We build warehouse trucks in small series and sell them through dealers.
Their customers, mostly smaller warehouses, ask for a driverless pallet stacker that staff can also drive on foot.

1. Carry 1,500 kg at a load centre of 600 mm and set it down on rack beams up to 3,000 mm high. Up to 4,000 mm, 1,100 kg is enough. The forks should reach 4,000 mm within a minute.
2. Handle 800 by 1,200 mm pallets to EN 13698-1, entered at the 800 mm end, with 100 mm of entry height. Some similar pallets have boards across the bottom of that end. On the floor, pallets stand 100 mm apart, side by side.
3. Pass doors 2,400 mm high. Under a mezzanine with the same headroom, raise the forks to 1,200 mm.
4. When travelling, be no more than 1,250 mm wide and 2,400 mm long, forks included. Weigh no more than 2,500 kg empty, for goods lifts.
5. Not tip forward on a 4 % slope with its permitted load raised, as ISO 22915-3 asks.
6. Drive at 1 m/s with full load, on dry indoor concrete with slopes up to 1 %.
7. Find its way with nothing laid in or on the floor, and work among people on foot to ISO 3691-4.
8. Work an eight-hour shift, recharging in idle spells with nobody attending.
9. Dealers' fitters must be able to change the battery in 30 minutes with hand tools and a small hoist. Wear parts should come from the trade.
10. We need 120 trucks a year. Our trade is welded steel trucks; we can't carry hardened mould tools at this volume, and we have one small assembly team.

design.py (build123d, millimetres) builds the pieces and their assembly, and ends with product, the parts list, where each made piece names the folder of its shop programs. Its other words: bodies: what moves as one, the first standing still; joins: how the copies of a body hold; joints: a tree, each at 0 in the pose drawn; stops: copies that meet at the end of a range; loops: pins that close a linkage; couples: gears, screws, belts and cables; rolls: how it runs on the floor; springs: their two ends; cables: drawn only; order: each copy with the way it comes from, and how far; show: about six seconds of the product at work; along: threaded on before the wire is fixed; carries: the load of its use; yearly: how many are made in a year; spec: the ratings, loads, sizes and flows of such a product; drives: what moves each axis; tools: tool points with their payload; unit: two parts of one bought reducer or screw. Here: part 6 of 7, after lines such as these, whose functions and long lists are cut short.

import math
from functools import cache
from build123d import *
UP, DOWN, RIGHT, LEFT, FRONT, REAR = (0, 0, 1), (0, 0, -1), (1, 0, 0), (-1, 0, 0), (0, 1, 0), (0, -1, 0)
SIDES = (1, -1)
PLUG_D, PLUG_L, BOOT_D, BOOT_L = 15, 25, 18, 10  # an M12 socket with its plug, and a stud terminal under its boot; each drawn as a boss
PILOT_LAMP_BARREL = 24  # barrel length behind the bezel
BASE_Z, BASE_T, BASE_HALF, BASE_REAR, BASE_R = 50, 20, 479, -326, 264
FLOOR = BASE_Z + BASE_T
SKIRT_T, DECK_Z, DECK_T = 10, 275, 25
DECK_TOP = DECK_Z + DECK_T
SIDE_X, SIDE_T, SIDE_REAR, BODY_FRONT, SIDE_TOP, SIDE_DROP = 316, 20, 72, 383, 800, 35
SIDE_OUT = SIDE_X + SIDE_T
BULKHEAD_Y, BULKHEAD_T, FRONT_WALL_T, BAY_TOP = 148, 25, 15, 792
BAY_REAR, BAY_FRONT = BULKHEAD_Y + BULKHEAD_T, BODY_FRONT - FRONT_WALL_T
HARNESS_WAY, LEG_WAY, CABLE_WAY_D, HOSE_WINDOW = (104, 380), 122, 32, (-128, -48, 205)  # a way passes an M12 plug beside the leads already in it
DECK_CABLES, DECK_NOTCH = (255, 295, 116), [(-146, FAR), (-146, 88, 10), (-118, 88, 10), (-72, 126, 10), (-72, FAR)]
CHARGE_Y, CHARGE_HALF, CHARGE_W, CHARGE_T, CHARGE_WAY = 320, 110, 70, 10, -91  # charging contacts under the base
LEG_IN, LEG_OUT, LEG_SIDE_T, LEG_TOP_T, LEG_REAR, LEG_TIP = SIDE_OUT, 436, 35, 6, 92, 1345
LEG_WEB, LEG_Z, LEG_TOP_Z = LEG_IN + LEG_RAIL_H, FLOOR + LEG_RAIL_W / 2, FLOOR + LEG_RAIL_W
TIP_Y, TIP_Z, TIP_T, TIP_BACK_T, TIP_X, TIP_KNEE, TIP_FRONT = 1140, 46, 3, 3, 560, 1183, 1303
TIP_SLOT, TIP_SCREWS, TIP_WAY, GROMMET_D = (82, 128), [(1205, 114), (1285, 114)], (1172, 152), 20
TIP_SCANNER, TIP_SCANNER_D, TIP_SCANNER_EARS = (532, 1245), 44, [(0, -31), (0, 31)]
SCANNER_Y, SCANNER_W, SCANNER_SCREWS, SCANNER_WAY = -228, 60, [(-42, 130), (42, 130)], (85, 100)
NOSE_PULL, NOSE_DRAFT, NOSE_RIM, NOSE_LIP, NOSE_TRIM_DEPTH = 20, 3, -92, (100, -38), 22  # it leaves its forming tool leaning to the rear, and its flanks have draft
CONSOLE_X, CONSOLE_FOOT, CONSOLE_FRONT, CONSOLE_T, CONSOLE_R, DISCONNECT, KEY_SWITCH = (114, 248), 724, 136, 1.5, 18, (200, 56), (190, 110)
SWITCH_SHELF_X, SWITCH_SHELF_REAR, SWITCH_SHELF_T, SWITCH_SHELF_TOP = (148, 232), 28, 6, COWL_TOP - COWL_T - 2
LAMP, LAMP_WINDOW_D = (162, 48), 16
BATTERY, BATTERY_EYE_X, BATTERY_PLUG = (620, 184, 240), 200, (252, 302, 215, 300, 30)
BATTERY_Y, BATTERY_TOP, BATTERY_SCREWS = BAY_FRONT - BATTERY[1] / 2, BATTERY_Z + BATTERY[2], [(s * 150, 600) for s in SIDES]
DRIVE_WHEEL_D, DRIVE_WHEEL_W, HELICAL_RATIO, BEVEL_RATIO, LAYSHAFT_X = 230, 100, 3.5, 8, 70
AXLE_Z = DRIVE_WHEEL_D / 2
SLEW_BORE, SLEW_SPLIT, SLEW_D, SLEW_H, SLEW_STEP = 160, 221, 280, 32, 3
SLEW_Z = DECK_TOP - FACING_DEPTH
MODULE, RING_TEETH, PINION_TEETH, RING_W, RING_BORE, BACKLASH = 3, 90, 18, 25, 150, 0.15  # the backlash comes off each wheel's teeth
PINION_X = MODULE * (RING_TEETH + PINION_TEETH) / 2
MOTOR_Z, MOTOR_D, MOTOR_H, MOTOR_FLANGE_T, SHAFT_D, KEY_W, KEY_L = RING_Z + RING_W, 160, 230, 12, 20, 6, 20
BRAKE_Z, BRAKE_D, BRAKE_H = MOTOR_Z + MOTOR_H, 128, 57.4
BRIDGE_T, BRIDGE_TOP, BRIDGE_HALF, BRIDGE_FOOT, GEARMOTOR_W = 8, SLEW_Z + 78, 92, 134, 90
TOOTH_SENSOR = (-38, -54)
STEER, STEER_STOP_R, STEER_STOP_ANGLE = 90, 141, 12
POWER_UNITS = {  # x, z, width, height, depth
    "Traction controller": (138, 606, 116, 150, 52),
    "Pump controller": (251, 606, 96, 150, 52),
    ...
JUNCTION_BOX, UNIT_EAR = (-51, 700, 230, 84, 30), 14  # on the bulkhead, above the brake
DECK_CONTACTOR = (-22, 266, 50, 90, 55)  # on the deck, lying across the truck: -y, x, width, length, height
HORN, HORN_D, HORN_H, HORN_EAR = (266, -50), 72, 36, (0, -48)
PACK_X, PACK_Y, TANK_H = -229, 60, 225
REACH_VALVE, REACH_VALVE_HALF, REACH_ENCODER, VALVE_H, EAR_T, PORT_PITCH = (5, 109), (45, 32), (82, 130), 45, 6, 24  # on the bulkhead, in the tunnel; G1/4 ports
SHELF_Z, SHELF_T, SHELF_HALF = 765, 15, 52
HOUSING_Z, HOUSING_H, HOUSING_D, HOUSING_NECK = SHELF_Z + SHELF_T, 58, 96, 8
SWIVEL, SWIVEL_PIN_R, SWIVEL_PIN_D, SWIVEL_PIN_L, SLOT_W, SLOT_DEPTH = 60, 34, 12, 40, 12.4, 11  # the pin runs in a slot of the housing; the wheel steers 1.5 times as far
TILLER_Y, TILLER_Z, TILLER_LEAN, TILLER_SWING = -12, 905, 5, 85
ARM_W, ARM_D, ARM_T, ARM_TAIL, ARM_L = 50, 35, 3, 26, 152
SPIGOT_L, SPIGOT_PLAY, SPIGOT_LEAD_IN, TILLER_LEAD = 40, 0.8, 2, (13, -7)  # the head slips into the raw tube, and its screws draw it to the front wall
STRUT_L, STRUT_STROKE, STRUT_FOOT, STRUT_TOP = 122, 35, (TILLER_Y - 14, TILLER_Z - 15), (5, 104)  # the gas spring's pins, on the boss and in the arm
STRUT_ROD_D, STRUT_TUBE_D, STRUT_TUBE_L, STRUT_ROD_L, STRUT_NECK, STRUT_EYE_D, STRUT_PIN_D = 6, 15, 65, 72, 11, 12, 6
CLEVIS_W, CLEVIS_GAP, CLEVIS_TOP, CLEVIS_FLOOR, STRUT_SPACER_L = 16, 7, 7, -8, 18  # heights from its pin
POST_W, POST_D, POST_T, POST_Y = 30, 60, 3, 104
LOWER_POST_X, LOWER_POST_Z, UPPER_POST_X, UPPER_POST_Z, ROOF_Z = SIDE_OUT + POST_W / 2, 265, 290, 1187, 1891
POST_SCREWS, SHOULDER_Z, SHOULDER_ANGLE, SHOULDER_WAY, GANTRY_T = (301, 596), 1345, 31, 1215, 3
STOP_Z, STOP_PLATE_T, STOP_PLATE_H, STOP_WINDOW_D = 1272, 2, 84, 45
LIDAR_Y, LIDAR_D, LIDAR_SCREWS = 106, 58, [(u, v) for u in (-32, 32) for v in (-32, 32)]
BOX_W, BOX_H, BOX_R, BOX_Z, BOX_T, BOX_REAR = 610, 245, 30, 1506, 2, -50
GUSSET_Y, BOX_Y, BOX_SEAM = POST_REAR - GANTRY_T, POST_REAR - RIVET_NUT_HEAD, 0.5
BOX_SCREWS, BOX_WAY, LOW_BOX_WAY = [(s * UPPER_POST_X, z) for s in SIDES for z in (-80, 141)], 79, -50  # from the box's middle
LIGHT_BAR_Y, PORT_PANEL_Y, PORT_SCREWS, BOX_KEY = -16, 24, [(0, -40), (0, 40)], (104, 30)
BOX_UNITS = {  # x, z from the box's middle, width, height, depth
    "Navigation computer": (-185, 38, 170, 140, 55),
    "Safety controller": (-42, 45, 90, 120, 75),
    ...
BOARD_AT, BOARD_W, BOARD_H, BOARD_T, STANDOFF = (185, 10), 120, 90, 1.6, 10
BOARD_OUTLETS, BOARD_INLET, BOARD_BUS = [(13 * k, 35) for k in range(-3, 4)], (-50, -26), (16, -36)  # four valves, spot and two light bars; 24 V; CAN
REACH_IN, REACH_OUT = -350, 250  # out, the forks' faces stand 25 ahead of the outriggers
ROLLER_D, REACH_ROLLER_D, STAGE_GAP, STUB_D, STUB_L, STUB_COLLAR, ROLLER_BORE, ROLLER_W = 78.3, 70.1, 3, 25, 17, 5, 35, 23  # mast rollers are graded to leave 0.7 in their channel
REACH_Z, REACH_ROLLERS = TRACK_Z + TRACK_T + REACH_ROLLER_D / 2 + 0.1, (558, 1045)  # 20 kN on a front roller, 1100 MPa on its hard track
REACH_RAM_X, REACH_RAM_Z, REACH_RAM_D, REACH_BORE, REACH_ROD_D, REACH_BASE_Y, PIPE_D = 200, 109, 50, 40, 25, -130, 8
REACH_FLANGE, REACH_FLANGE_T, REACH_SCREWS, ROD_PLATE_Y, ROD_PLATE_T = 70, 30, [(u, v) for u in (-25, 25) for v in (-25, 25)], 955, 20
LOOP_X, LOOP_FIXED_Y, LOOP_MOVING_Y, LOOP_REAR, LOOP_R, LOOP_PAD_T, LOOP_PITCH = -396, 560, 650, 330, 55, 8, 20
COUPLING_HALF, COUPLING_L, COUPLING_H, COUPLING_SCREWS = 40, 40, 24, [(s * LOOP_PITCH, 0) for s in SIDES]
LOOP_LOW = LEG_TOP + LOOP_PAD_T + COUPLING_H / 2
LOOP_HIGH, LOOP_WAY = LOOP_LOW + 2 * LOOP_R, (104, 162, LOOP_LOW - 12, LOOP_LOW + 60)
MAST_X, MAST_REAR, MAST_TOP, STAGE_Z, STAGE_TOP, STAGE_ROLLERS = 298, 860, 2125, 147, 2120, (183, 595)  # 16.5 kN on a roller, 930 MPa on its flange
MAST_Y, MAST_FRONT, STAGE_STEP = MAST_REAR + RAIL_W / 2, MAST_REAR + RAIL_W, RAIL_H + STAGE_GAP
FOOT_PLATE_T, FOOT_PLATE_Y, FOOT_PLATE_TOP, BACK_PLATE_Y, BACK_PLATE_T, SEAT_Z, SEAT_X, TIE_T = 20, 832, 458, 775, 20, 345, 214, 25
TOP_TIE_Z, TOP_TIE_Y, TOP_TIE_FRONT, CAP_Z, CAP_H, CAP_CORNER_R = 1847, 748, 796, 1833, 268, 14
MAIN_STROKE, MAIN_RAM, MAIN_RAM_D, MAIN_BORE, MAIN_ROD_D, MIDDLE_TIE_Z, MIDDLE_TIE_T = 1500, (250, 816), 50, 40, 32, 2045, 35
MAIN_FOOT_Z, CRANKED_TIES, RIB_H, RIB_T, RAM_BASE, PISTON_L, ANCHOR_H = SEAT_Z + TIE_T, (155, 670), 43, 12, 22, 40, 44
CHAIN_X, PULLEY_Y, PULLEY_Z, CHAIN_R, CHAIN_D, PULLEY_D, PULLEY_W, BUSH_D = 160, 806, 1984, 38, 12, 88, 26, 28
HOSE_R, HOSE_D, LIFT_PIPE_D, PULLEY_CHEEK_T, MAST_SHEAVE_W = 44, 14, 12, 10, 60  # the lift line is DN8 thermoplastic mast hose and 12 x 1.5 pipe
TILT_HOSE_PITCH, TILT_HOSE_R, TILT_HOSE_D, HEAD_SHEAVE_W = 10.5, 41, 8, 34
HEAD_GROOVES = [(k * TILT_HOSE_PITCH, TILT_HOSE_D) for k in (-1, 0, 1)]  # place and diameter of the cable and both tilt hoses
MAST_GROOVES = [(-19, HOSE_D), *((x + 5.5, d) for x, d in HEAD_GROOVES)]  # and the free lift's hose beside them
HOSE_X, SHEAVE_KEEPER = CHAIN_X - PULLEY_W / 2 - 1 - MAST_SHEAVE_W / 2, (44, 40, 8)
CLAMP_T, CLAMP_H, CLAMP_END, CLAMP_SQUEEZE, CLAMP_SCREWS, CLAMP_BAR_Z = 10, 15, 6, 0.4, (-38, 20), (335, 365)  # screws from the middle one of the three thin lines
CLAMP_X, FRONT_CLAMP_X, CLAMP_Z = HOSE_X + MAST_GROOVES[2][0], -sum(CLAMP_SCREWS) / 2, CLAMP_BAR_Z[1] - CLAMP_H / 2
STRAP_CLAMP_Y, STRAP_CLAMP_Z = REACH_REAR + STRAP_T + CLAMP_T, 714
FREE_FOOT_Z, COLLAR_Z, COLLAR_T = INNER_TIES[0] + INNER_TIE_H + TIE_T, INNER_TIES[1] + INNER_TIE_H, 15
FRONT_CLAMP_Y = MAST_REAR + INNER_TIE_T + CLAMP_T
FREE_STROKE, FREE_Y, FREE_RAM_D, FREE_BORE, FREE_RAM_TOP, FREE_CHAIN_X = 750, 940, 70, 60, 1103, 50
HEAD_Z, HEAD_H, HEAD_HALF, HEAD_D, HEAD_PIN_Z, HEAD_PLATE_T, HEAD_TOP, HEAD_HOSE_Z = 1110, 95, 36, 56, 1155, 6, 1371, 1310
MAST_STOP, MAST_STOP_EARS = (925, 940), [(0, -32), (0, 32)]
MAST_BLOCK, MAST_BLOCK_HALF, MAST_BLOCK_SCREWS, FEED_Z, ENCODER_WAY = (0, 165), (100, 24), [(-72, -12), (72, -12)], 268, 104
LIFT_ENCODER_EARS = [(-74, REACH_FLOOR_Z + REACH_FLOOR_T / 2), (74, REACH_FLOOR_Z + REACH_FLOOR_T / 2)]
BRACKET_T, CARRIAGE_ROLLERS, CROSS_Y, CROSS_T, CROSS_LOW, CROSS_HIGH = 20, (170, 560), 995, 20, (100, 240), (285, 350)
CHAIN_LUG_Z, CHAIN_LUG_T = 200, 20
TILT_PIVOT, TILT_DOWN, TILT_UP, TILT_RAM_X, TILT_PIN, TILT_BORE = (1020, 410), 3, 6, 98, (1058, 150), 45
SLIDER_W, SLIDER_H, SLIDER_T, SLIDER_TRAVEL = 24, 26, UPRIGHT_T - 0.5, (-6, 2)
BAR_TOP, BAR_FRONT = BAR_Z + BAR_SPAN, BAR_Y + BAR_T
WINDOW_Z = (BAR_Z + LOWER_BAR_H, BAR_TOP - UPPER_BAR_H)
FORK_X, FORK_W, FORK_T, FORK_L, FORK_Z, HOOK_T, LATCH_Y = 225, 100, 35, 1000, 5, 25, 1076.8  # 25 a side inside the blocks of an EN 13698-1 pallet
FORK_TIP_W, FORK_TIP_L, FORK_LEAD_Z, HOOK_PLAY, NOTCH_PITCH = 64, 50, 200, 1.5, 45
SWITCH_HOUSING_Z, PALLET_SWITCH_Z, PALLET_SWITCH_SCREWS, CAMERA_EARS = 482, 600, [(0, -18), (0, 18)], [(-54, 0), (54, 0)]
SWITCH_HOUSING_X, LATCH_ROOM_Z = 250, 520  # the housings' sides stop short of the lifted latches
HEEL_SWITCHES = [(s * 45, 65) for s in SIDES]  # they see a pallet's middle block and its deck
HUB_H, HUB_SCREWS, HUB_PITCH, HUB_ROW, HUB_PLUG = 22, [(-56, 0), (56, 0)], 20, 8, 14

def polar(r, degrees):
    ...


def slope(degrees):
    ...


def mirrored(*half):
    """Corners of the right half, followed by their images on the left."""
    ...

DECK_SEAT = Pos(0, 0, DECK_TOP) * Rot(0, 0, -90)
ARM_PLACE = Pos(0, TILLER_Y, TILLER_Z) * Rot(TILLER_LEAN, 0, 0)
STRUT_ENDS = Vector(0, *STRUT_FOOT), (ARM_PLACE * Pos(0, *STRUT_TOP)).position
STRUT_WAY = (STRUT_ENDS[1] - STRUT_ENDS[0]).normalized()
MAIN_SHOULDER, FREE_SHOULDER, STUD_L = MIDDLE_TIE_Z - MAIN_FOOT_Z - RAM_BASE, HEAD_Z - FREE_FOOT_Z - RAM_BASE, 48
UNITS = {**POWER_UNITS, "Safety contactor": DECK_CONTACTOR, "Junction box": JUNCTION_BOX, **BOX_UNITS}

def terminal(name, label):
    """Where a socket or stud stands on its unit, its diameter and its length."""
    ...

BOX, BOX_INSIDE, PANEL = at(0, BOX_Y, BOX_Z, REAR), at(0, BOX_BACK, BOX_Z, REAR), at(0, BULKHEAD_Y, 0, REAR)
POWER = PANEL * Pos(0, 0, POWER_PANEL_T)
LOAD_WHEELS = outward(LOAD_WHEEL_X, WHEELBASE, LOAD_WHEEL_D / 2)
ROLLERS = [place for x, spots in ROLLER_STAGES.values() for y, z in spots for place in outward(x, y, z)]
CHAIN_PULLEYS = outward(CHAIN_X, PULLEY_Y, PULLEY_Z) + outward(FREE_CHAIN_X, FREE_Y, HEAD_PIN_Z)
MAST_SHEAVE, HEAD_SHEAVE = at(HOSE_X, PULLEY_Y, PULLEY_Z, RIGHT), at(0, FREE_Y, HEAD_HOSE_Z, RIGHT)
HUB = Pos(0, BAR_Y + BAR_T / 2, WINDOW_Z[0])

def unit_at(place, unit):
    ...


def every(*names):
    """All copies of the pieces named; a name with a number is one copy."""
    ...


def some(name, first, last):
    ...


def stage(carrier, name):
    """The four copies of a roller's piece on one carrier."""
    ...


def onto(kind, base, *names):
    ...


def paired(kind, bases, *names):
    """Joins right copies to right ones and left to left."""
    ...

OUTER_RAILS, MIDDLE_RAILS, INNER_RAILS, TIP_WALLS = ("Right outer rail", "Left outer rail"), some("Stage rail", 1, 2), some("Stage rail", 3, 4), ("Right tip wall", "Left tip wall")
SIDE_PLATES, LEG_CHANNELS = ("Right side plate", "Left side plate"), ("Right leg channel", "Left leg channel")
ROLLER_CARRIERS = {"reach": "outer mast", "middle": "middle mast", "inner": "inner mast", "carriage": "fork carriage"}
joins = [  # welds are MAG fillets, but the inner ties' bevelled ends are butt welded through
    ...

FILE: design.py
    *paired("stake", "Upper post", "Rivet nut-1", "Rivet nut-3", "Rivet nut-2", "Rivet nut-4"),
    *onto("press", "Tiller stop pin", "Tiller cheek"),
    *[join for cheek in every("Head cheek") for join in onto("press", cheek, "Hose keeper pin")],
    *onto("press", "Box back", "Standoff"),
    *onto("press", "Drive deck", "Deck dowel"),
    *paired("press", ("Steering ring", "Centring lever", "Tiller shelf", "Strut clevis", "Tiller arm"), "Ring dowel", "Lever pin", "Shelf pin", "Strut foot pin", "Strut top pin"),
    *onto("glue", "Cowl", "Console"),  # acrylic foam tape
    *onto("snap", "Nose", "Nose plug"),
    *onto("glue", "Nose", "Nose block"),  # methacrylate
    *onto("glue", "Battery lamp", "Battery lamp lens", "Battery lamp leads"),  # potted as sold
    *onto("glue", "Box wall", "Light bar"),
    *paired("snap", ("Pivot pin", "Long pulley pin", "Short pulley pin", "Head pin", "Tiller boss", "Tiller pin", "Tilt pin"), "Circlip", "Boss circlip", "Small circlip"),
]


def joint(name, kind, on, moves, place, axis, travel=None, **more):
    return {"name": name, "type": kind, "on": on, "moves": moves, "at": list(place), "axis": list(axis), **({"range": list(travel)} if travel else {}), **more}


def idler(name, on, place):
    return joint(name, "hinge", on, name, place.position, RIGHT)


STRUT_TRAVEL = [length - (STRUT_ENDS[1] - STRUT_ENDS[0]).length for length in (STRUT_L - STRUT_STROKE, STRUT_L)]
TILT_STROKE = [(TILT_PIVOT[1] - TILT_PIN[1]) * slope(angle) for angle in (-TILT_DOWN - 0.2, TILT_UP + 0.2)]
joints = [
    joint("steering", "hinge", "chassis", "drive unit", (0, 0, SLEW_Z + SLEW_H / 2), UP, (-STEER, STEER)),
    joint("steering pinion", "hinge", "chassis", "steering pinion", (PINION_X, 0, BRIDGE_TOP), UP),
    joint("traction", "hinge", "drive unit", "drive wheel", (LAYSHAFT_X, 0, AXLE_Z), LEFT),
    joint("layshaft", "hinge", "drive unit", "layshaft", (LAYSHAFT_X, 0, 200), UP),
    joint("traction rotor", "hinge", "drive unit", "traction rotor", (0, 0, MOTOR_Z), UP),
    *[idler(f"load wheel {k + 1}", "chassis", place) for k, place in enumerate(LOAD_WHEELS)],
    joint("tiller swivel", "hinge", "chassis", "tiller boss", (0, 0, HOUSING_Z + HOUSING_H / 2), UP, (-SWIVEL, SWIVEL), after={"tiller": 40}),  # raised, its head meets the gantry beyond 33; let go, it springs to the middle and upright
    joint("tiller", "hinge", "tiller boss", "tiller arm", (0, TILLER_Y, TILLER_Z), RIGHT, (0, TILLER_SWING), holds_by="hand"),  # the driver holds it down; let go, its gas spring lifts it to the braking position
    joint("gas spring swing", "hinge", "tiller boss", "gas spring rod", STRUT_ENDS[0], RIGHT),
    joint("gas spring", "slide", "gas spring rod", "gas spring tube", STRUT_ENDS[1] - STRUT_WAY * STRUT_TUBE_L, STRUT_WAY, STRUT_TRAVEL),
    joint("reach", "slide", "chassis", "outer mast", (0, MAST_Y, REACH_Z), FRONT, (REACH_IN, REACH_OUT)),
    joint("main lift", "slide", "outer mast", "middle mast", (0, MAST_Y, STAGE_ROLLERS[0]), UP, (0, MAIN_STROKE)),
    joint("inner lift", "slide", "middle mast", "inner mast", (0, MAST_Y, STAGE_ROLLERS[0]), UP, (0, MAIN_STROKE)),
    joint("free lift", "slide", "inner mast", "free lift head", (0, FREE_Y, FREE_RAM_TOP), UP, (0, FREE_STROKE)),
    joint("carriage lift", "slide", "inner mast", "fork carriage", (0, MAST_Y, CARRIAGE_ROLLERS[0]), UP, (0, 2 * FREE_STROKE)),
    joint("tilt", "hinge", "fork carriage", "fork frame", (0, *TILT_PIVOT), RIGHT, (-TILT_DOWN, TILT_UP), after={"free lift": 60}),
    joint("tilt rods", "slide", "fork carriage", "tilt rods", (TILT_RAM_X, CROSS_Y, TILT_PIN[1]), FRONT, TILT_STROKE),
    joint("tilt sliders", "slide", "fork frame", "tilt sliders", (TILT_RAM_X, *TILT_PIN), UP, SLIDER_TRAVEL),
    *[idler(f"roller {k + 1}", list(ROLLER_CARRIERS.values())[k // 4], place * Pos(0, 0, STUB_COLLAR + ROLLER_W / 2)) for k, place in enumerate(ROLLERS)],
    *[idler(f"chain pulley {k + 1}", "middle mast" if k < 2 else "free lift head", place) for k, place in enumerate(CHAIN_PULLEYS)],
    idler("mast sheave", "middle mast", MAST_SHEAVE),
    idler("head sheave", "free lift head", HEAD_SHEAVE),
]


def put(way, travel, *names):
    return {"put": every(*names), "from": list(way), "travel": travel}


def bring(path, *names):
    return {"put": every(*names), "path": [list(move) for move in path]}


def from_sides(travel, *names, way=1):
    """Right copies from the right and left ones from the left, or with way -1 each from the middle."""
    copies = every(*names)
    return [put((s * way, 0, 0), travel, *copies[k::2]) for k, s in enumerate(SIDES)]


def group(name, *steps):
    return {"group": name, "steps": list(steps)}


def first(*names):
    return {"put": every(*names)}


def rollers_on(carrier):
    rings = zip(stage(carrier, "Roller inner ring"), stage(carrier, "Roller"))
    return [put((SIDES[k % 2], 0, 0), 40, *roller) for k, roller in enumerate(rings)]


def anchors_in(seat, nut_path=((0, 0, -60),)):
    return [put(UP, 80, f"@anchor {2 * seat + k}") for k in (1, 2)] + [bring(nut_path, *some("Anchor nut", 2 * seat + 1, 2 * seat + 2))]


def fitted(way, *parts):
    """A panel switch: its front from the way given, nut and contacts from behind."""
    back = [-v for v in way]
    return [put(way, 25, *parts[:2]), put(back, 15, parts[2]), put(back, 10, parts[3])]


ARM_UP, ARM_FRONT = (0, -math.sin(math.radians(TILLER_LEAN)), math.cos(math.radians(TILLER_LEAN))), (0, math.cos(math.radians(TILLER_LEAN)), math.sin(math.radians(TILLER_LEAN)))
order = [
    # the weldments
    group("chassis", first("Base plate"), put(DOWN, 60, "Keel plate"), put(UP, 60, "Drive weight", "Battery weight"), put(UP, 200, "Tail weight"), put(UP, 250, "Bulkhead", "Front wall"), *from_sides(300, *SIDE_PLATES),
          put(UP, 250, "Skirt"), put(REAR, 500, "Drive deck"), put(REAR, 300, "Flank strip", "Cowl lug", "Tiller shelf", "Switch shelf"), put(UP, 750, *LEG_CHANNELS), put(UP, 150, "Leg side"),
          put(UP, 150, "Wheel box plate"), put(FRONT, 250, "Outer wheel cheek"), *from_sides(300, "Leg top"), put(UP, 20, "Loop pad"), *from_sides(170, "Bumper ramp"), *from_sides(170, "Bumper block"), put(REAR, 330, "Bumper")),
    *[group(f"tip {k}", first(f"Tip back-{k}"), put(DOWN, 20, f"Tip floor-{k}"), put(UP, 160, wall), put(UP, 20, f"Tip top-{k}")) for k, wall in enumerate(TIP_WALLS, 1)],
    group("shell", first("Shell"), put(FRONT, 300, "Shell lug")),
    group("boss", first("Tiller boss"), put(UP, 20, "Strut clevis"), put(UP, 40, "Tiller cheek")),
    group("roof", first("Roof floor"), put(UP, 40, "Roof tab-1", "Roof tab-3"), put(UP, 120, "Roof skin"), put(REAR, 30, "Roof tab-2", "Roof tab-4"), put(FRONT, 20, "Roof front")),
    group("gantry", first("Cross panel"), put(REAR, 20, "Cross channel"), *from_sides(120, "Gusset-1", "Gusset-2"), put(FRONT, 80, "Upper post", "Lower post"), put(UP, 700, "Shoulder cap"), put(FRONT, 20, "Gusset-3", "Gusset-4"), put(UP, 30, "@roof")),
    group("box", first("Box back"), put(REAR, 30, "Box wall"), put(REAR, 60, "Lid tab")),
    group("outer mast", first("Reach floor"), put(UP, 40, *OUTER_RAILS), put(REAR, 60, "Mast back plate"), put(REAR, 120, "Cylinder seat"), *from_sides(150, "Mast foot plate"), put(FRONT, 40, "Rod plate"), *from_sides(40, "Reach beam"),
          *from_sides(30, *stage("reach", "Roller stub")), put(REAR, 150, "Mast strap"), put(REAR, 20, "Hose guide"), put(RIGHT, 30, "Mast fender"), put(REAR, 120, "Top tie"), put(UP, 60, "Top tie rib"), *from_sides(120, "Right mast cap", "Left mast cap"), put(LEFT, 30, "Loop arm")),
    group("middle mast", first("Middle top tie"), put(DOWN, 20, "Sheave keeper"), put(DOWN, 40, "Pulley cheek"), put(FRONT, 30, *MIDDLE_RAILS), put(REAR, 30, "Cranked tie"), *from_sides(30, *stage("middle", "Roller stub")), put(FRONT, 20, *some("Stop block", 3, 4))),
    group("inner mast", first("Inner tie-1"), put(UP, 20, "Inner foot"), put(DOWN, 110, "Foot rib"), *from_sides(60, *INNER_RAILS), put(REAR, 60, "Inner tie-2", "Inner tie-3", "Inner sole", "Clamp bar"), put(FRONT, 130, "Cylinder collar"), *from_sides(30, *stage("inner", "Roller stub")),
          put(UP, 30, *some("Stop block", 1, 2)), put(FRONT, 20, "Stage lug")),
    group("head", first("Head block"), put(UP, 20, "Chain guard"), put(UP, 20, "Head cheek")),
    group("carriage", first("Lower cross plate"), put(REAR, 40, "Chain lug"), *from_sides(30, "Carriage bracket"), put(FRONT, 60, "Upper cross plate"), *from_sides(30, *stage("carriage", "Roller stub"))),
    group("fork frame", first("Lower fork bar"), put(UP, 100, "Frame end", "Tilt upright"), put(UP, 30, "Upper fork bar"), put(REAR, 30, "Pivot lug")),
    group("backrest", first("Backrest rod"), *from_sides(200, "Switch housing"), put(REAR, 80, "Backrest hoop")),
    # the mast
    *[group(f"anchor {k}", first(f"Chain anchor-{k}"), put(DOWN, 80, f"Anchor lock nut-{k}")) for k in range(1, 9)],
    *[group(f"pulley {k}", first(f"Chain pulley-{k}"), put(RIGHT, 30, f"Pulley bush-{k}")) for k in range(1, 5)],
    group("fitted head", first("@head"), *from_sides(40, "@pulley 3", "@pulley 4"), *from_sides(20, "Pulley washer"), put(RIGHT, 160, "Head pin"), put(LEFT, 10, "Circlip-6"), put(REAR, 70, "Head set screw-2"),
          put(UP, 130, "Head sheave"), put(RIGHT, 70, "Short pulley pin-2"), put(LEFT, 10, "Shim pack-5"), put(LEFT, 10, "Circlip-5"), put(RIGHT, 60, "Hose keeper pin")),
    group("fitted carriage", first("@carriage"), *from_sides(30, "Pivot bush"), *rollers_on("carriage"), *anchors_in(3), *[put(REAR, 220, f"Tilt barrel-{k}", f"Tilt rod-{k}") for k in (1, 2)], put(FRONT, 50, "Tilt screw")),
    group("fitted inner mast", first("@inner mast"), put(REAR, 40, "Hose clamp-3"), put(REAR, 40, "Hose clamp-4"), put(FRONT, 100, "Hose clamp-6"), put(FRONT, 100, "Hose clamp-5"), put(REAR, 60, *some("Clamp screw", 3, 4), "Clamp bolt"), put(FRONT, 80, "Clamp nut"),
          put(UP, 1950, "Free lift barrel", "Free lift rod"), put(DOWN, 120, "Barrel nut-3"), *anchors_in(1, ((0, 0, -45), (0, -40, 0))), *anchors_in(2), put(UP, 1050, "@fitted head"), put(REAR, 70, "Head set screw-1"),
          put(DOWN, 520, "@fitted carriage"), *rollers_on("inner")),
    group("fitted middle mast", first("@middle mast"), put(DOWN, 2100, "@fitted inner mast"), put(REAR, 120, "@pulley 1", "@pulley 2", "Mast sheave"), *from_sides(130, "Long pulley pin", "Short pulley pin-1"),
          *from_sides(10, *some("Shim pack", 3, 4), way=-1), *from_sides(10, *some("Circlip", 3, 4), way=-1), *rollers_on("middle")),
    group("mast", first("@outer mast"), put(FRONT, 210, "Hose clamp-2"), put(FRONT, 210, "Hose clamp-1"), put(FRONT, 220, *some("Clamp screw", 1, 2)),
          *anchors_in(0), *[put(UP, 1850, f"Main barrel-{k}", f"Main rod-{k}") for k in (1, 2)], put(DOWN, 60, "Barrel nut-1", "Barrel nut-2"), put(UP, 2100, "@fitted middle mast"), put(UP, 60, "Main rod nut"),
          put(REAR, 30, "Lift valve"), put(REAR, 70, "Lift valve screw"), bring([(0, 20, 0), (0, 0, -60)], "Lift encoder"), put(FRONT, 80, "Lift encoder screw"), put(RIGHT, 20, "Mast stop box", "Mast stop head"), put(RIGHT, 30, "Mast stop screw"),
          put(UP, 20, "Loop coupling-2"), put(UP, 40, *some("Coupling screw", 3, 4)), *rollers_on("reach")),
    group("forks", first("@fork frame"), put(FRONT, 60, "Sensor hub"), put(UP, 30, "Sensor hub screw"), put(FRONT, 60, "Pallet camera"), put(DOWN, 30, "Camera screw, thread lock"),
          *from_sides(220, "Fork", "Fork tip sensor"), put(UP, 50, "Fork latch"), put(FRONT, 60, "Fork stop screw")),
    # drive, steering and tiller bearing
    group("gearbox", first("Gearbox case", "Gearbox input", "Gearbox layshaft", "Gearbox output"), put(LEFT, 200, "Drive wheel hub", "Drive wheel tyre"), put(LEFT, 200, "Wheel screw")),
    group("ring gear", first("Steering ring"), put(UP, 50, "Ring dowel")),
    group("lever", first("Centring lever"), put(UP, 30, "Lever pin")),
    group("traction motor", first("Traction stator", "Traction rotor"), put(RIGHT, 110, "Key-1", "Key-2"), put(UP, 60, "Brake body", "Brake rotor"), put(UP, 80, "Brake screw")),
    group("steering drive", first("Steering bridge"), put(UP, 60, "Steering gearmotor case", "Steering gearmotor output"), put(UP, 240, "Gearmotor screw"), put((*polar(1, 180 / PINION_TEETH), 0), 60, "Key-3"), put(DOWN, 70, "Steering pinion"),
          put(DOWN, 40, "Pinion washer"), put(DOWN, 50, "Pinion screw, thread lock"), put(UP, 260, "Tooth sensor")),
    group("tiller bearing", first("Tiller housing"), put(DOWN, 20, "Tiller bearing inner ring-1", "Tiller bearing outer ring-1"), put(UP, 20, "Tiller bearing inner ring-2", "Tiller bearing outer ring-2"),
          put(UP, 110, "@boss"), put(DOWN, 45, "Boss circlip"), put(UP, 130, "Swivel pin")),
    group("power panel", first("Power panel"), put(REAR, 20, *POWER_UNITS), put(REAR, 70, "Power unit screw")),
    # covers, tiller and gantry
    group("nose", first("Nose"), put((0, *polar(1, NOSE_PULL - 90)), 130, "Nose block")),

    group("cowl", first("Cowl"), put(UP, 240, "@nose"), put((0, *polar(1, NOSE_PULL - 90)), 200, "Nose screw"), *from_sides(20, "Nose plug"), put(UP, 90, "Console")),
    group("lid", first("Battery lid"), put(UP, 20, "Lid handle"), put(DOWN, 60, "Handle screw")),
    *[group(f"stop {k}", first(f"Stop plate-{k}"), *fitted((s, 0, 0), *(f"Stop button {part}-{k}" for part in ("collar", "head", "nut", "contacts")))) for k, s in enumerate(SIDES, 1)],
    group("fitted box", first("@box"), put(FRONT, 20, "Standoff"), put(REAR, 160, *BOX_UNITS, "Valve board"), put(REAR, 160, "Box unit screw", "Board screw"), *from_sides(20, "Light bar"), put(RIGHT, 30, "Port panel"), put(RIGHT, 20, "Port screw"), put(LEFT, 10, "Port nut"),
          *fitted(DOWN, "Key switch collar-2", "Key switch lock-2", "Key switch nut-2", "Key switch contacts-2"), put(FRONT, 20, "Radio", "Radio grommet"), put(FRONT, 50, "Radio screw")),
    group("fitted gantry", first("@gantry"), put(REAR, 20, "Rivet nut"), put(UP, 20, "Roof grommet", "Spot grommet"), put(LEFT, 10, *some("Post grommet", 1, 2)), put(RIGHT, 10, "Post grommet-3"),
          bring([(0, 0, -43), (0, -130, 0)], "Lidar base", "Lidar head"), put(UP, 60, "Lidar screw"), bring([(0, -10, -10), (0, -120, 0)], "Spot lamp", "Spot lens", "Small spot lens"),
          put(DOWN, 40, "Spot screw"), bring([(0, 0, 15), (60, 0, 0), (0, -90, 0)], "Spot nut"), bring([(0, -4, 0), (0, 0, 110)], "Roof cover"), put(REAR, 20, "Roof screw"),
          put(REAR, 80, "@fitted box"), put(REAR, 160, "Box screw", "Box grommet"), *from_sides(60, "@stop 1", "@stop 2"),
          put(RIGHT, 50, *some("Stop plate screw", 1, 4)), put(LEFT, 50, *some("Stop plate screw", 5, 8))),
    # the truck
    first("@chassis"),
    put(FRONT, 300, "Reach valve", "Reach encoder"), put(FRONT, 300, "Valve screw", "Reach encoder screw"), put(FRONT, 1200, "Reach track"), put(DOWN, 80, "Track screw"),
    put(DOWN, 30, "Charge plate", "Charge contact"), put(DOWN, 40, "Charge screw"), put(UP, 20, "Loop coupling-1"), put(UP, 40, *some("Coupling screw", 1, 2)),
    put(UP, 80, "@tiller bearing"), put(DOWN, 40, "Housing screw"), put(DOWN, 50, "Tiller encoder", "Tiller encoder ring"), put(DOWN, 30, "Tiller encoder screw"),
    put(DOWN, 40, "@lever"), put(REAR, 40, "Lever set screw"), put(DOWN, 50, "Shelf pin"), put(LEFT, 80, "Centring spring"),
    put(UP, 25, "Key switch collar-1", "Key switch lock-1"), *[bring([(0, 0, -20), (0, -300, 0)], part) for part in ("Key switch nut-1", "Key switch contacts-1")],
    put(UP, 45, "Battery lamp", "Battery lamp lens", "Battery lamp leads"), bring([(0, 0, -36), (0, -300, 0)], "Battery lamp nut"),
    put(UP, 25, "Disconnect collar", "Disconnect head"), *[bring([(0, 0, -20), (0, -300, 0)], part) for part in ("Disconnect nut", "Disconnect contacts")],
    put(DOWN, 300, "Steering stop screw"), put(UP, 30, "Deck dowel"),
    bring([(0, 0, 20), (0, -600, 0)], "Slewing outer ring", "Slewing inner ring"), put(UP, 60, "Slewing screw"),
    bring([(0, 0, 30), (0, -600, 0)], "@ring gear"), put(DOWN, 340, "@gearbox"), put(UP, 100, "Ring screw"),
    bring([(0, 0, 62), (0, -600, 0)], "@steering drive"), bring([(0, 0, 360), (0, -450, 0)], "Bridge screw"),
    bring([(0, -20, 0), (-200, 0, 0), (0, -500, 0)], "@power panel"), put(REAR, 400, "Panel screw"), bring([(0, -2, -20), (0, -400, 0)], "Junction box"), put(REAR, 400, "Junction screw"),
    put(REAR, 300, "Safety contactor"), put(UP, 80, "Contactor screw"), put(UP, 30, "Horn"), put(UP, 60, "Horn screw"),
    bring([(0, 0, 62), (0, -600, 0)], "@traction motor"), put(UP, 300, "Drive screw"),
    put(REAR, 600, "Power pack"), bring([(0, -150, 0), (0, 0, 30), (0, -250, 0)], "Pack screw"),
    *[put(FRONT, 1500, f"Reach barrel-{k}", f"Reach rod-{k}") for k in (1, 2)], put(FRONT, 1000, "Reach screw"),
    put(FRONT, 850, "@mast"), put(FRONT, 60, "Reach rod nut"), put(LEFT, 150, "Loop guard"), put(UP, 40, "Guard screw"),
    *[put(FRONT, 220, f"Load wheel bearing-{k}", f"Load wheel hub-{k}", f"Load wheel tyre-{k}") for k in (1, 2)], put(FRONT, 220, *some("Shim pack", 8, 11)), *from_sides(130, "Load axle"),
    *from_sides(20, "@tip 1", "@tip 2"), *from_sides(80, "Tip screw"), *from_sides(25, "Tip grommet"), *[put(DOWN, 100, f"Tip scanner-{k}", f"Tip scanner cap-{k}") for k in (1, 2)], put(DOWN, 30, "Tip scanner screw"),
    put(REAR, 220, "Skirt grommet"), put(REAR, 220, "Rear scanner", "Rear scanner ring"), put(REAR, 220, "Scanner screw"),
    put(REAR, 1550, "Contact edge rail", "Contact edge rubber"), put(DOWN, 30, "Edge screw"),
    put(FRONT, 400, "@forks"), put(UP, 70, *some("Shim pack", 6, 7)), *from_sides(80, "Pivot pin"), *from_sides(10, *some("Shim pack", 1, 2), way=-1), *from_sides(10, *some("Circlip", 1, 2), way=-1),
    *from_sides(20, "Tilt slider-1", "Tilt slider-2", way=-1), *from_sides(20, "Tilt slider-3", "Tilt slider-4"), *[bring([(s * 62, 0, 0), (0, -24, 0), (s * 95, 0, 0), (0, 0, 350)], f"Tilt pin-{k}") for k, s in enumerate(SIDES, 1)],
    *from_sides(10, *some("Small shim pack", 2, 3), way=-1), *from_sides(10, *some("Small circlip", 2, 3), way=-1),
    put(UP, 200, "@backrest"), *from_sides(40, "Backrest screw, thread lock"), put(REAR, 20, "Switch grommet"), put(FRONT, 80, "Pallet switch"), put(FRONT, 80, "Pallet switch screw"),
    put(UP, 100, "Gas spring rod", "Gas spring tube"), bring([(CLEVIS_W + 0.5, 0, 0), (0, -60, 0)], "Strut foot pin"), put(ARM_UP, 150, "Tiller arm"), put(ARM_UP, 60, "Strut spacer"), put(RIGHT, 60, "Strut top pin"),
    put(RIGHT, 90, "Tiller pin"), put(LEFT, 10, "Small shim pack-1"), put(LEFT, 10, "Small circlip-1"), put(RIGHT, 80, "Tiller stop pin"),  # until the stop pin is in, the arm leans forward and the gas spring is slack
    put(UP, 1900, "@fitted gantry"), *from_sides(60, "Post screw"), put(LEFT, 30, "Harness grommet"), put(REAR, 30, "Box lid"), *from_sides(80, "Box lid screw"),
    # what service takes off again: battery and covers pass the gantry, and the cowl lifts over the tiller's arm once the head is unplugged
    put(UP, 1450, "Battery", "Battery plug"), put(FRONT, 40, "Battery screw"), put(UP, 60, "@lid"), put(UP, 30, "Lid screw"),
    put(REAR, 400, "@shell"), put(UP, 400, "Shell screw"), bring([(0, 0, 275), (0, -450, 0)], "@cowl"), put(UP, 30, "Cowl sleeve"), put(UP, 30, "Cowl screw"),
    put(ARM_UP, 50, "Tiller head", "Belly button", "Right throttle", "Left throttle", "Tiller rocker"), put(ARM_FRONT, 60, "Tiller head screw"),
]

cables = []
LEAD, PLUS_LEAD, HOSE, SIGNAL, CHAIN, PIPE = "black rubber", "red rubber", "black rubber", "#202022 plastic", "blackened steel", "zinc steel"


def route(d, finish, *legs, radius=None):
    """A cable along corners, each leg a body and its corners; the corners are rounded."""
    corners = [(leg[0], Vector(point)) for leg in legs for point in leg[1:]]
    runs = [b[1] - a[1] for a, b in zip(corners, corners[1:])]
    ways, rooms = [run.normalized() for run in runs], [run.length / 2 for run in runs]
    rooms[0], rooms[-1] = 1.98 * rooms[0], 1.98 * rooms[-1]
    through = [(*corners[0], ways[0])]
    for k, (body, corner) in enumerate(corners[1:-1]):
        half_turn = math.radians(ways[k].get_angle(ways[k + 1])) / 2
        reach = min((radius or 3.6 * d) * math.tan(half_turn), rooms[k], rooms[k + 1])
        through += [(body, corner - ways[k] * reach, ways[k]), (body, corner + ways[k + 1] * reach, ways[k + 1])]
    through.append((*corners[-1], ways[-1]))
    apart = [point for point, before in zip(through, (None, *through)) if before is None or (point[1] - before[1]).length > 0.5]
    cables.append({"d": d, "finish": finish, "through": [[body, [round(v, 2) for v in point], [round(v, 4) for v in way]] for body, point, way in apart]})


def fixed(d, finish, *corners):
    route(d, finish, ("chassis", *corners))


def over(body, x, y, z, r):
    return body, (x, y - r, z + r), (x, y + r, z + r)


def up_the_post(x, y, entry, rear, nested=0):
    """From the power unit through the right posts, in a lane x, y from the upper one's middle, and into the control box; two leads that share a lane lie nested."""
    inner, outer, y, low, high = UPPER_POST_X + x, LOWER_POST_X + 6 - nested, POST_Y + y, HARNESS_WAY[1] + nested, SHOULDER_WAY - nested
    return (outer, y, low), (outer, y, high), (inner, y, high), (inner, y, entry), (inner, rear, entry)


def to_the_post(x, run):
    """A run up the post, with the corner at x from which it heads for the side plate's way."""
    return (x, *run[0][1:]), *run


def tip(name, label):
    """Where a lead leaves its plug or terminal."""
    plane, _, length = terminal(name, label)
    seat = BOX_INSIDE if name in BOX_UNITS else POWER if name in POWER_UNITS else PANEL if name == "Junction box" else DECK_SEAT
    return tuple((unit_at(seat, UNITS[name]) * plane.location * Pos(0, 0, length)).position)


def out_to(y, start):
    """From a plug straight back to the level that its lead runs on."""
    return start, (start[0], y, start[2])


def link(d, finish, y, start, end):
    fixed(d, finish, *out_to(y, start), *out_to(y, end)[::-1])


def board_plug(place):
    return BOARD_AT[0] + place[0], BOX_Y - STANDOFF - BOARD_T, BOX_Z + BOARD_AT[1] + place[1]


def from_junction(label, z):
    """Down the bulkhead from a socket under the junction box; those on the left step aside from the power pack."""
    x, y, top = tip("Junction box", label)
    aside = min(21, JUNCTION_BOX[0] + 10 - x)
    return ((x, y, top), (x, y, top - 10), (x + aside, y, top - 55), (x + aside, y, z)) if aside > 0 else ((x, y, top), (x, y, z))


def under_the_deck(k, label, d, *corners):
    """From the junction box behind the drive and down through the deck's right notch."""
    x, z = DECK_CABLES[0] + 10 * (k + 1), 366 + 7 * k
    fixed(d, SIGNAL, *from_junction(label, z), (150, WALL_LANE, z), (x, WALL_LANE, z - 45), (x, WALL_LANE, corners[0][2]), *corners)


def from_hub(k, row, z):
    x, y = k * HUB_PITCH, HUB.position.Y + row * HUB_ROW
    return (x, y, WINDOW_Z[0] + HUB_H + HUB_PLUG), (x, y, z)


BOX_ENTRY, LOW_ENTRY, WALL_LANE = BOX_Z + BOX_WAY, BOX_Z + LOW_BOX_WAY, BULKHEAD_Y - JUNCTION_BOX[4] / 2

# Leaf chains, BL444: 8.9 kN each at rated load, a fifth of what breaks them; drawn as round cords
for s in SIDES:
    x = s * CHAIN_X
    route(CHAIN_D, CHAIN, ("outer mast", (x, PULLEY_Y - CHAIN_R, TOP_TIE_Z + TIE_T + ANCHOR_H)), over("middle mast", x, PULLEY_Y, PULLEY_Z, CHAIN_R), ("inner mast", (x, PULLEY_Y + CHAIN_R, FREE_FOOT_Z + ANCHOR_H)), radius=CHAIN_R)
    x = s * FREE_CHAIN_X
    route(CHAIN_D, CHAIN, ("inner mast", (x, FREE_Y - CHAIN_R, COLLAR_Z + COLLAR_T + ANCHOR_H)), over("free lift head", x, FREE_Y, HEAD_PIN_Z, CHAIN_R), ("fork carriage", (x, FREE_Y + CHAIN_R, CHAIN_LUG_Z + CHAIN_LUG_T + ANCHOR_H)), radius=CHAIN_R)

# Oil, 7 l/min at 180 bar: the pack feeds the lift and both sides of the tilt through the loop and the lift valve, and the reach through the reach valve
# The lift and lowering coils set the oil's way, the reach and tilt coils divert it from the lift, and the proportional valve meters the descent.
# All rods out take 6.6 l of the tank's 8.5. The free lift moves first: it needs 117 bar laden and 13 empty, the main lift 148 and 31.
# At 7 l/min of cool oil its hose loses 4 bar and the whole way to the tank 6, which leaves the empty forks 7 for valves and seals.
# Lowering stops when the lift encoder stands still with the valve open, which means a slack chain; the pressure sensor only weighs the load.
BEHIND_MAST, MANIFOLD_X, MANIFOLD_Z, BLOCK_TOP, STACK_X = BACK_PLATE_Y - 20, PACK_X + 60, DECK_TOP + TANK_H + 15, MAST_BLOCK[1] + MAST_BLOCK_HALF[1], -SIDE_OUT - 7
BLOCK_PORTS = [(k + 0.5) * (PORT_PITCH + 1) for k in range(4)]
for k, (d, rise) in enumerate(((HOSE_D, 0), (TILT_HOSE_D, 11), (TILT_HOSE_D, 22), (8, 48))):  # lift, both tilt lines and the mast's cable
    back, low, level, port, is_oil = LOOP_X + (k - 1.5) * LOOP_PITCH, LOOP_LOW + rise, LOOP_HIGH + 11 * (3 - k), MANIFOLD_Z + PORT_PITCH * (2 - k), k < 3
    turn, front, lane = math.hypot(STACK_X - back, rise) / 2, LOOP_FIXED_Y + COUPLING_L / 2, -103 - 11 * k
    source, apex = ((MANIFOLD_X, 118, port), (lane, 118, port), (lane, 118, low)) if is_oil else from_junction("mast", low), front + 28 + 12 * (3 - k) + turn
    pipe = PIPE_D if k else LIFT_PIPE_D
    route(pipe, PIPE if is_oil else SIGNAL, ("chassis", *source, (STACK_X, source[-1][1], low), (STACK_X, apex, low), (back, apex, LOOP_LOW), (back, front, LOOP_LOW)), radius=turn)
    route(d, HOSE if is_oil else SIGNAL, ("chassis", (back, front - COUPLING_L, LOOP_LOW)), ("outer mast", (back, LOOP_REAR, LOOP_LOW), (back, LOOP_REAR, LOOP_HIGH), (back, LOOP_MOVING_Y - COUPLING_L / 2, LOOP_HIGH)), radius=LOOP_R)
    route(pipe, PIPE if is_oil else SIGNAL, ("outer mast", (back, LOOP_MOVING_Y + COUPLING_L / 2, LOOP_HIGH), (back, LOOP_MOVING_Y + 36, LOOP_HIGH), (back, BEHIND_MAST, level), (-BLOCK_PORTS[k], BEHIND_MAST, level), (-BLOCK_PORTS[k], BEHIND_MAST, BLOCK_TOP)))
for k, (lane, bend) in enumerate(((-136, -98), (-122, -88))):  # reach
    z, port, flange = REACH_RAM_Z + (k - 0.5) * PORT_PITCH, MANIFOLD_Z + k * PORT_PITCH, BODY_FRONT + REACH_FLANGE_T / 2
    fixed(8, HOSE, (MANIFOLD_X, 92, port), (lane, 92, port), (lane, 104, z), (bend, 198, z), (REACH_VALVE[0] - REACH_VALVE_HALF[0], 198, z))
    for s in SIDES:
        x = REACH_VALVE[0] + s * 14
        fixed(8, HOSE, (x, BAY_REAR + VALVE_H, z), (x, flange, z), (s * (REACH_RAM_X - REACH_FLANGE / 2), flange, z))
for s in SIDES:
    x, z = s * MAIN_RAM[0], MAST_BLOCK[1] + 8
    route(PIPE_D, PIPE, ("outer mast", (s * MAST_BLOCK_HALF[0], BEHIND_MAST, z), (x, BEHIND_MAST, z), (x, BEHIND_MAST, FEED_Z), (x, MAIN_RAM[1], FEED_Z), (x, MAIN_RAM[1], MAIN_FOOT_Z - STUD_L)))


def up_the_mast(k):
    """From the lift valve through the strap's clamp and over one groove of the mast's sheave."""
    x, start, rear = HOSE_X + MAST_GROOVES[k][0], BLOCK_PORTS[k], PULLEY_Y - HOSE_R
    rise = ((start, BEHIND_MAST, BLOCK_TOP), (start, BEHIND_MAST, 215), (x, rear + 6, 400), (x, STRAP_CLAMP_Y, 560), (x, STRAP_CLAMP_Y, STRAP_CLAMP_Z + 30), (x, rear + 1, TOP_TIE_Z))
    return ("outer mast", *rise), over("middle mast", x, PULLEY_Y, PULLEY_Z, HOSE_R)


def over_the_head(k):
    """From the mast's sheave down through the rear clamp, under the bar, up through the front clamp and over the head's sheave; each run is pulled taut before its clamp is shut."""
    down, x, z, rear = HOSE_X + MAST_GROOVES[k + 1][0], -HEAD_GROOVES[k][0], CLAMP_Z - CLAMP_H / 2 - TILT_HOSE_R - 15 * k, FREE_Y - TILT_HOSE_R
    turn = (down, PULLEY_Y + HOSE_R, z), (FRONT_CLAMP_X + x, FRONT_CLAMP_Y, z), (FRONT_CLAMP_X + x, FRONT_CLAMP_Y, CLAMP_Z + 50)
    return *up_the_mast(k + 1), ("inner mast", *turn, (x, rear - 11, COLLAR_Z), (x, rear, 1040)), over("free lift head", x, FREE_Y, HEAD_HOSE_Z, TILT_HOSE_R)


DROP_Y, FREE_PORT_Z, TILT_PORT_X, TILT_TOP = FREE_Y + TILT_HOSE_R, FREE_FOOT_Z + RAM_BASE / 2, TILT_RAM_X - 30, TILT_PIN[1] + 35
route(HOSE_D, HOSE, *up_the_mast(0), ("inner mast", (HOSE_X + MAST_GROOVES[0][0], PULLEY_Y + HOSE_R, CLAMP_Z - 32), (0, PULLEY_Y + CHAIN_R, FREE_PORT_Z), (0, FREE_Y - FREE_RAM_D / 2, FREE_PORT_Z)), radius=HOSE_R)
for k, s in enumerate(SIDES, 1):  # a hose for each side of the tilt pistons, and a pipe across to the other cylinder
    route(TILT_HOSE_D, HOSE, *over_the_head(k), ("fork carriage", (-HEAD_GROOVES[k][0], DROP_Y, 144), (s * TILT_PORT_X, DROP_Y, 144)), radius=TILT_HOSE_R)
route(PIPE_D, PIPE, ("fork carriage", (TILT_PORT_X, DROP_Y + 4, 124), (-TILT_PORT_X, DROP_Y + 4, 124)))
route(PIPE_D, PIPE, ("fork carriage", *mirrored((TILT_RAM_X - 12, 945, TILT_TOP), (TILT_RAM_X - 12, 945, 248), (TILT_RAM_X - 12, CROSS_Y + CROSS_T / 2, 248))))

# Supply rails:
#   24 V, 250 A fuse, 50 mm2: battery plug, disconnect, main fuse, safety and main contactor in series, then the traction (200 A, three 25 mm2 phases) and pump (250 A, 35 mm2) controllers.
#   The controllers share 250 A over CAN: while the pump draws its 160 A the truck only creeps, as it does with the mast out.
#   24 V, 50 A fuse, 10 mm2: from the main contactor through the fuse holder to the steering controller.
#   24 V, 63 A fuse, 16 mm2: the floor contacts charge the battery through the fuse holder and the disconnect; its BMS watches cell voltages and temperatures, and lights the battery lamp.
#   24 V, 15 A fuse, 4 mm2: fuse holder, key relay and DC converter (11 A in), and back from the converter to the battery's minus at the steering controller.
#   The key under the control box feeds the relay's coil (0.1 A), so with that key out the box draws nothing. The key on the cowl enables the drives.
#   24 V, 10 A, isolated: the converter feeds computer, safety controller, switch, radio and valve board, and through the safety controller scanners, sensors, coils and brake.
# Traction motor and its sensor bearing hang on the traction controller; steering motor and encoder on the steering controller;
# pump motor and horn on the pump controller. The valve board switches four valve coils (1.2 A each), the spot and the light bars.
# Stop buttons, contact edge, tooth sensor and scanners each reach the safety controller on cores of their own. Each of its channels holds one contactor and reads
# its mirror contact, so a welded contact bars the next start; both channels switch the brake (1.25 A), which closes without them (ISO 13849-1 category 3).
# Two 17-core M12 trunks, 1.5 A a core, join it to the junction box; the safety contactor has a 4-core lead of its own.
#   Inputs, 17: scanners 6, mast stop 4, edge 2, tooth sensor 1, CAN 2, sensors' supply 2.
#   Outputs, 16: valve coils 4 and their returns 2, lowering valve's supply 2, main contactor's coil 2 and mirror contact 2, brake 2, cowl key 2.
# Forks first, the truck creeps at 0.3 m/s wherever the load hides the tip scanners' fields (ISO 3691-4).
# By hand, the tiller head's inclination sensor has the truck brake with the tiller fully up or down, and the belly button reverses it.
# Battery, tiller head, tiller encoder, draw-wire encoders and the forks' sensor hub report over CAN through the junction box.
TRACTION, PUMP, STEERING, CONTACTOR, FUSES, SECOND_CONTACTOR, JUNCTION, COMPUTER, SAFETY, NETWORK, CONVERTER, RELAY = UNITS
MAIN_D, PLUG_Z, SWITCH_SIDE = 13, BATTERY_TOP + BATTERY_PLUG[4] / 2, DISCONNECT[0] + 22
fixed(MAIN_D, PLUS_LEAD, (266, BATTERY_PLUG[2], PLUG_Z), (266, 66, 750), (SWITCH_SIDE, 66, 750))
fixed(MAIN_D, PLUS_LEAD, *out_to(10, tip(FUSES, "In")), (275, 10, 640), (275, 44, 728), (SWITCH_SIDE, 44, 728))
for panel_end, deck_end in ((tip(FUSES, "Out"), tip(SECOND_CONTACTOR, "In")), (tip(CONTACTOR, "In"), tip(SECOND_CONTACTOR, "Out"))):
    fixed(MAIN_D, PLUS_LEAD, panel_end, ((panel_end[0] + deck_end[0]) / 2, deck_end[1], panel_end[2]), deck_end)
link(MAIN_D, PLUS_LEAD, 37.5, tip(CONTACTOR, "Traction"), tip(TRACTION, "Plus"))
link(MAIN_D, PLUS_LEAD, 37.5, tip(CONTACTOR, "Pump"), tip(PUMP, "Plus"))
link(6, PLUS_LEAD, 56, tip(CONTACTOR, "Steering"), tip(FUSES, "Steering in"))
link(6, PLUS_LEAD, 66, tip(FUSES, "Steering out"), tip(STEERING, "Plus"))
fixed(MAIN_D, LEAD, (288, BATTERY_PLUG[2], PLUG_Z), (*tip(PUMP, "Battery")[:2], PLUG_Z), tip(PUMP, "Battery"))
link(MAIN_D, LEAD, 40, tip(PUMP, "Minus"), tip(TRACTION, "Minus"))
link(6, LEAD, 58, tip(TRACTION, "Steering"), tip(STEERING, "Minus"))
for finish, x, end in ((PLUS_LEAD, CHARGE_WAY - 6, ((-104, 143, 385), (205, 143, 385), (*tip(FUSES, "Charge")[:2], 385), tip(FUSES, "Charge"))),
                       (LEAD, CHARGE_WAY + 6, ((-82, 132, 540), (-82, *tip(TRACTION, "Charge")[1:]), tip(TRACTION, "Charge")))):  # charging
    fixed(9, finish, (x, CHARGE_Y, BASE_Z), (x, CHARGE_Y, 150), (*end[0][:2], 150), *end)
for k in range(2):  # pump motor
    (x, y, _), z = tip(PUMP, f"Motor {k + 1}"), 684 + 14 * k
    fixed(11, LEAD, tip(PUMP, f"Motor {k + 1}"), (x, y, z + 28), (135, y, z + 28), (80, 104, z), (-90, 104, z), (-125, PACK_Y, z), (PACK_X + 57, PACK_Y, z))
for label, d, x, y in (("W", 10, -27, -48), ("V", 10, -12, -34), ("U", 10, 3, -20), ("sensor", 5, 17, -8)):  # traction phases and sensor bearing: the loops twist with the steering
    end, bend = out_to(44, tip(TRACTION, label))
    route(d, LEAD, ("drive unit", (x, 89, BRAKE_Z - 4), (x, 89, 672), (x, y, 672)), ("chassis", (end[0], y, 672), bend, end))
route(5, LEAD, ("drive unit", (29, 45, BRAKE_Z + BRAKE_H), (29, 45, 672), (29, 4, 672)), ("chassis", (75, 4, 672), (75, 35, 690), *out_to(40, tip(JUNCTION, "brake"))[::-1]))
fixed(9, LEAD, *out_to(48, tip(STEERING, "motor")), (100, 15, 492), (100, -10, 545), (PINION_X - 30, -10, 545))
fixed(4, LEAD, *out_to(HORN[1], tip(PUMP, "horn")), (tip(PUMP, "horn")[0], HORN[1], DECK_TOP + HORN_H))
arm = lambda *point: tuple((ARM_PLACE * Pos(*point)).position)
# The tiller's lead passes ahead of the hinge pin, where the arm's wall swings away from it; lowered, it draws 18 up through the boss
route(4, SIGNAL, ("tiller arm", arm(*TILLER_LEAD, ARM_L - 5), arm(*TILLER_LEAD, 92), arm(TILLER_LEAD[0], -TILLER_Y, 58), arm(0, -TILLER_Y, 22), arm(0, -TILLER_Y, 4)), ("tiller boss", (0, 0, TILLER_Z - 4), (0, 0, 790)),
      ("chassis", (0, 0, 704), *out_to(65, tip(JUNCTION, "tiller"))[::-1]))
fixed(4, SIGNAL, *out_to(65, tip(JUNCTION, "encoder")), (-50, -30, 716), (-38, -38, SHELF_Z - 10), (-21.9, -21.9, SHELF_Z - 10))
fixed(5, SIGNAL, tip(JUNCTION, "key"), (105, WALL_LANE, 716), (150, 122, 752), (KEY_SWITCH[0] - 5, 122, 752))
fixed(6, SIGNAL, *out_to(70, tip(JUNCTION, "lamp")), (*LAMP, 720), (*LAMP, SWITCH_SHELF_TOP - PILOT_LAMP_BARREL - 15))
fixed(4, SIGNAL, tip(JUNCTION, "battery"), (-240, WALL_LANE, 716), (-285, WALL_LANE, BATTERY_TOP + 28), (-285, BATTERY_Y - 40, BATTERY_TOP + 28), (-285, BATTERY_Y - 40, BATTERY_TOP + BOOT_L))
fixed(7, SIGNAL, tip(JUNCTION, "valves"), (-216, WALL_LANE, 686), (-216, WALL_LANE, 625), (-164, 118, 625), (-158, 20, 625), (PACK_X + 45, -18, 625), (PACK_X + 45, -18, MANIFOLD_Z + 38))
fixed(4, SIGNAL, *from_junction("tooth", 428), (100, 60, 428), (106, -24, 428), *((PINION_X + TOOTH_SENSOR[0], TOOTH_SENSOR[1], z) for z in (428, BRIDGE_TOP + 30)))
fixed(5, SIGNAL, *from_junction("bus", 615), (34, 116, 560), tip(TRACTION, "bus"))  # CAN to the three controllers
link(5, SIGNAL, 48, tip(TRACTION, "pump bus"), tip(PUMP, "bus"))
link(5, SIGNAL, 48, tip(TRACTION, "steering bus"), tip(STEERING, "bus"))
fixed(5, SIGNAL, *from_junction("contactor", 396), (70, 124, 396), (*tip(CONTACTOR, "coil and mirror")[:2], 396), tip(CONTACTOR, "coil and mirror"))
fixed(5, PLUS_LEAD, tip(FUSES, "Control"), *to_the_post(295, up_the_post(-3, -10.5, LOW_ENTRY - 5, -20, 2.7)), (230, -20, 1418), *out_to(-20, tip(RELAY, "In"))[::-1])
fixed(5, LEAD, *out_to(72, tip(STEERING, "Control minus")), (165, 72, 400), *to_the_post(270, up_the_post(3, -10.5, LOW_ENTRY - 5, -32, -2.7)), (240, -32, 1418), *out_to(-32, tip(CONVERTER, "Minus"))[::-1])
fixed(8, SIGNAL, *from_junction("outputs", 445), (0, 113, 376), *to_the_post(150, up_the_post(-3, -3.5, LOW_ENTRY + 3, -60)), *out_to(-60, tip(SAFETY, "outputs"))[::-1])
fixed(8, SIGNAL, *from_junction("inputs", 455), (20, 115, 386), *to_the_post(250, up_the_post(-4, 5, BOX_ENTRY, -60)), *out_to(-60, tip(SAFETY, "inputs"))[::-1])
fixed(5, SIGNAL, *out_to(POST_Y + 12, tip(SECOND_CONTACTOR, "coil and mirror")), *to_the_post(DECK_CONTACTOR[1], up_the_post(4, 12, BOX_ENTRY + 4, -64)), (230, -64, 1592), *out_to(-60, tip(SAFETY, "contactor"))[::-1])
for s in SIDES:  # tip scanners
    x, z, end = s * (LEG_WEB + LEG_OUT - LEG_SIDE_T) / 2, TIP_WAY[1], s * TIP_SCANNER[0]
    in_the_leg = (s * 305, LEG_WAY, LEG_Z), (x, LEG_WAY, LEG_Z), (x, 1100, z), (x, *TIP_WAY), (end - s * 8, *TIP_WAY), (end - s * 4, TIP_KNEE + 12, TIP_Z + 24), (end, TIP_SCANNER[1] - TIP_SCANNER_D / 2, TIP_Z + 24)
    if s > 0:
        under_the_deck(0, "right tip", 5, *in_the_leg)
    else:
        fixed(5, SIGNAL, *from_junction("left tip", 160), (-262, WALL_LANE, 160), *in_the_leg)
for k, label, d, way, end in ((1, "scanner", 5, 4, ((SCANNER_WAY[0] + 1.5, -215, 104), (SCANNER_W / 2, -215, 124))),
                              (2, "edge", 4, -4, ((SCANNER_WAY[0] + 1, -195, 96), (90, -230, FLOOR + 3), (90, -295, FLOOR + 3), (90, BASE_REAR - 12, FLOOR + 17), (90, BASE_REAR - 12, FLOOR - 1)))):
    under_the_deck(k, label, d, (190 + 10 * k, -112 - 8 * k, DECK_Z - 10), (100 + 10 * k, -112 - 8 * k, DECK_Z - 10), (100 + 10 * k, -120, 160), (SCANNER_WAY[0] - 1.5, -140, SCANNER_WAY[1] + way), *end)
fixed(4, SIGNAL, *from_junction("reach", 190), (-85, 205, 190), (REACH_ENCODER[0], 205, 190), (REACH_ENCODER[0], 205, REACH_ENCODER[1] + 35))

# On the mast and the forks
LIFT_ENCODER_TOP = LIFT_ENCODER_EARS[0][1] + 28
route(8, SIGNAL, *over_the_head(0), ("fork carriage", (-HEAD_GROOVES[0][0], DROP_Y, 268), (5, 1034, 268)), ("fork frame", *from_hub(0, -1, 200)[::-1]), radius=TILT_HOSE_R)
route(4, SIGNAL, ("outer mast", (320, MAST_STOP[0] - 22, 930), (320, 850, 930), (285, 850, 880), (285, 850, 390), (285, BEHIND_MAST, 390), (0, BEHIND_MAST, 390), (0, BEHIND_MAST, 250), (0, BEHIND_MAST - 17, 210), (0, BEHIND_MAST - 17, BLOCK_TOP)))
route(4, SIGNAL, ("outer mast", (0, 985, LIFT_ENCODER_TOP), (0, 985, ENCODER_WAY), (0, 760, ENCODER_WAY), (0, 760, MAST_BLOCK[1] - MAST_BLOCK_HALF[1])))
route(4, SIGNAL, ("fork frame", *from_hub(0, 1, WINDOW_Z[1] - 30)))  # camera
for s, (x, z) in zip(SIDES, HEEL_SWITCHES):
    housing = s * SWITCH_HOUSING_X
    route(4, SIGNAL, ("fork frame", *from_hub(s, 1, 172), (s * 30, 1108, 172), (x, BAR_FRONT + 8, 115), (x, BAR_FRONT + 8, z + 25)))
    route(4, SIGNAL, ("fork frame", *from_hub(2 * s, 1, 235), (s * 70, 1100, 235), (s * 130, 1100, FORK_LEAD_Z), (s * (FORK_X - FORK_W / 2), 1100, FORK_LEAD_Z)))  # tip sensor
    route(4, SIGNAL, ("fork frame", *from_hub(2 * s, -1, 200), (s * 50, 1036, 280), (housing, 1036, 280), (housing, 1034, 512), (housing, 1066, 512), (housing, 1066, PALLET_SWITCH_Z - 25)))
    route(4, SIGNAL, ("fork frame", *from_hub(s, -1, 200)), ("fork carriage", (s * 20, 1030, 262), (s * (TILT_RAM_X + 14), 975, 262), (s * (TILT_RAM_X + 14), 975, TILT_TOP)))  # tilt sensor

# In the gantry and its box
for s, label, x, y, z in ((1, "right stop", UPPER_POST_X + 4, POST_Y, BOX_ENTRY - 2), (-1, "left stop", -UPPER_POST_X, POST_Y - 10, BOX_ENTRY - 5)):
    end, bend = out_to(-46, tip(SAFETY, label))
    fixed(4, SIGNAL, (s * 327, POST_Y, STOP_Z - 19), (s * 327, POST_Y, SHOULDER_WAY + 9), (x, y, SHOULDER_WAY + 9), (x, y, z), (x, -46, z), (x, -46, z - 26), (s * 262, -46, z - 26), (s * 240, -46, 1604), (end[0] + s * 30, -46, 1604), bend, end)
    fixed(3, SIGNAL, *out_to(LIGHT_BAR_Y, board_plug(BOARD_OUTLETS[6 if s > 0 else 5])), (215, LIGHT_BAR_Y, 1475 + 8 * s), (s * 270, LIGHT_BAR_Y, 1475 + 8 * s), (s * 280, LIGHT_BAR_Y, BOX_Z), (s * (BOX_W / 2 - 8), LIGHT_BAR_Y, BOX_Z))
for d, aside, last, start in ((6, 3, ((-38, LIDAR_Y, 1962),), tip(NETWORK, "lidar")), (4, -4, ((0, POST_Y, ROOF_Z + 20), (0, POST_Y, ROOF_Z - 26), (0, 68, ROOF_Z - 26), (0, 68, ROOF_Z - 4)), board_plug(BOARD_OUTLETS[4]))):  # lidar and spot
    x, y, z = aside - UPPER_POST_X, -50 - aside, BOX_ENTRY + 2
    fixed(d, SIGNAL, *out_to(y, start), (start[0] - 40, y - 8, 1614), (-230, y - 8, 1614), (x, y, z), (x, POST_Y, z), (x, POST_Y, ROOF_Z + 24 - 2 * aside), (-120, POST_Y + 4 * aside, last[0][2]), *last)
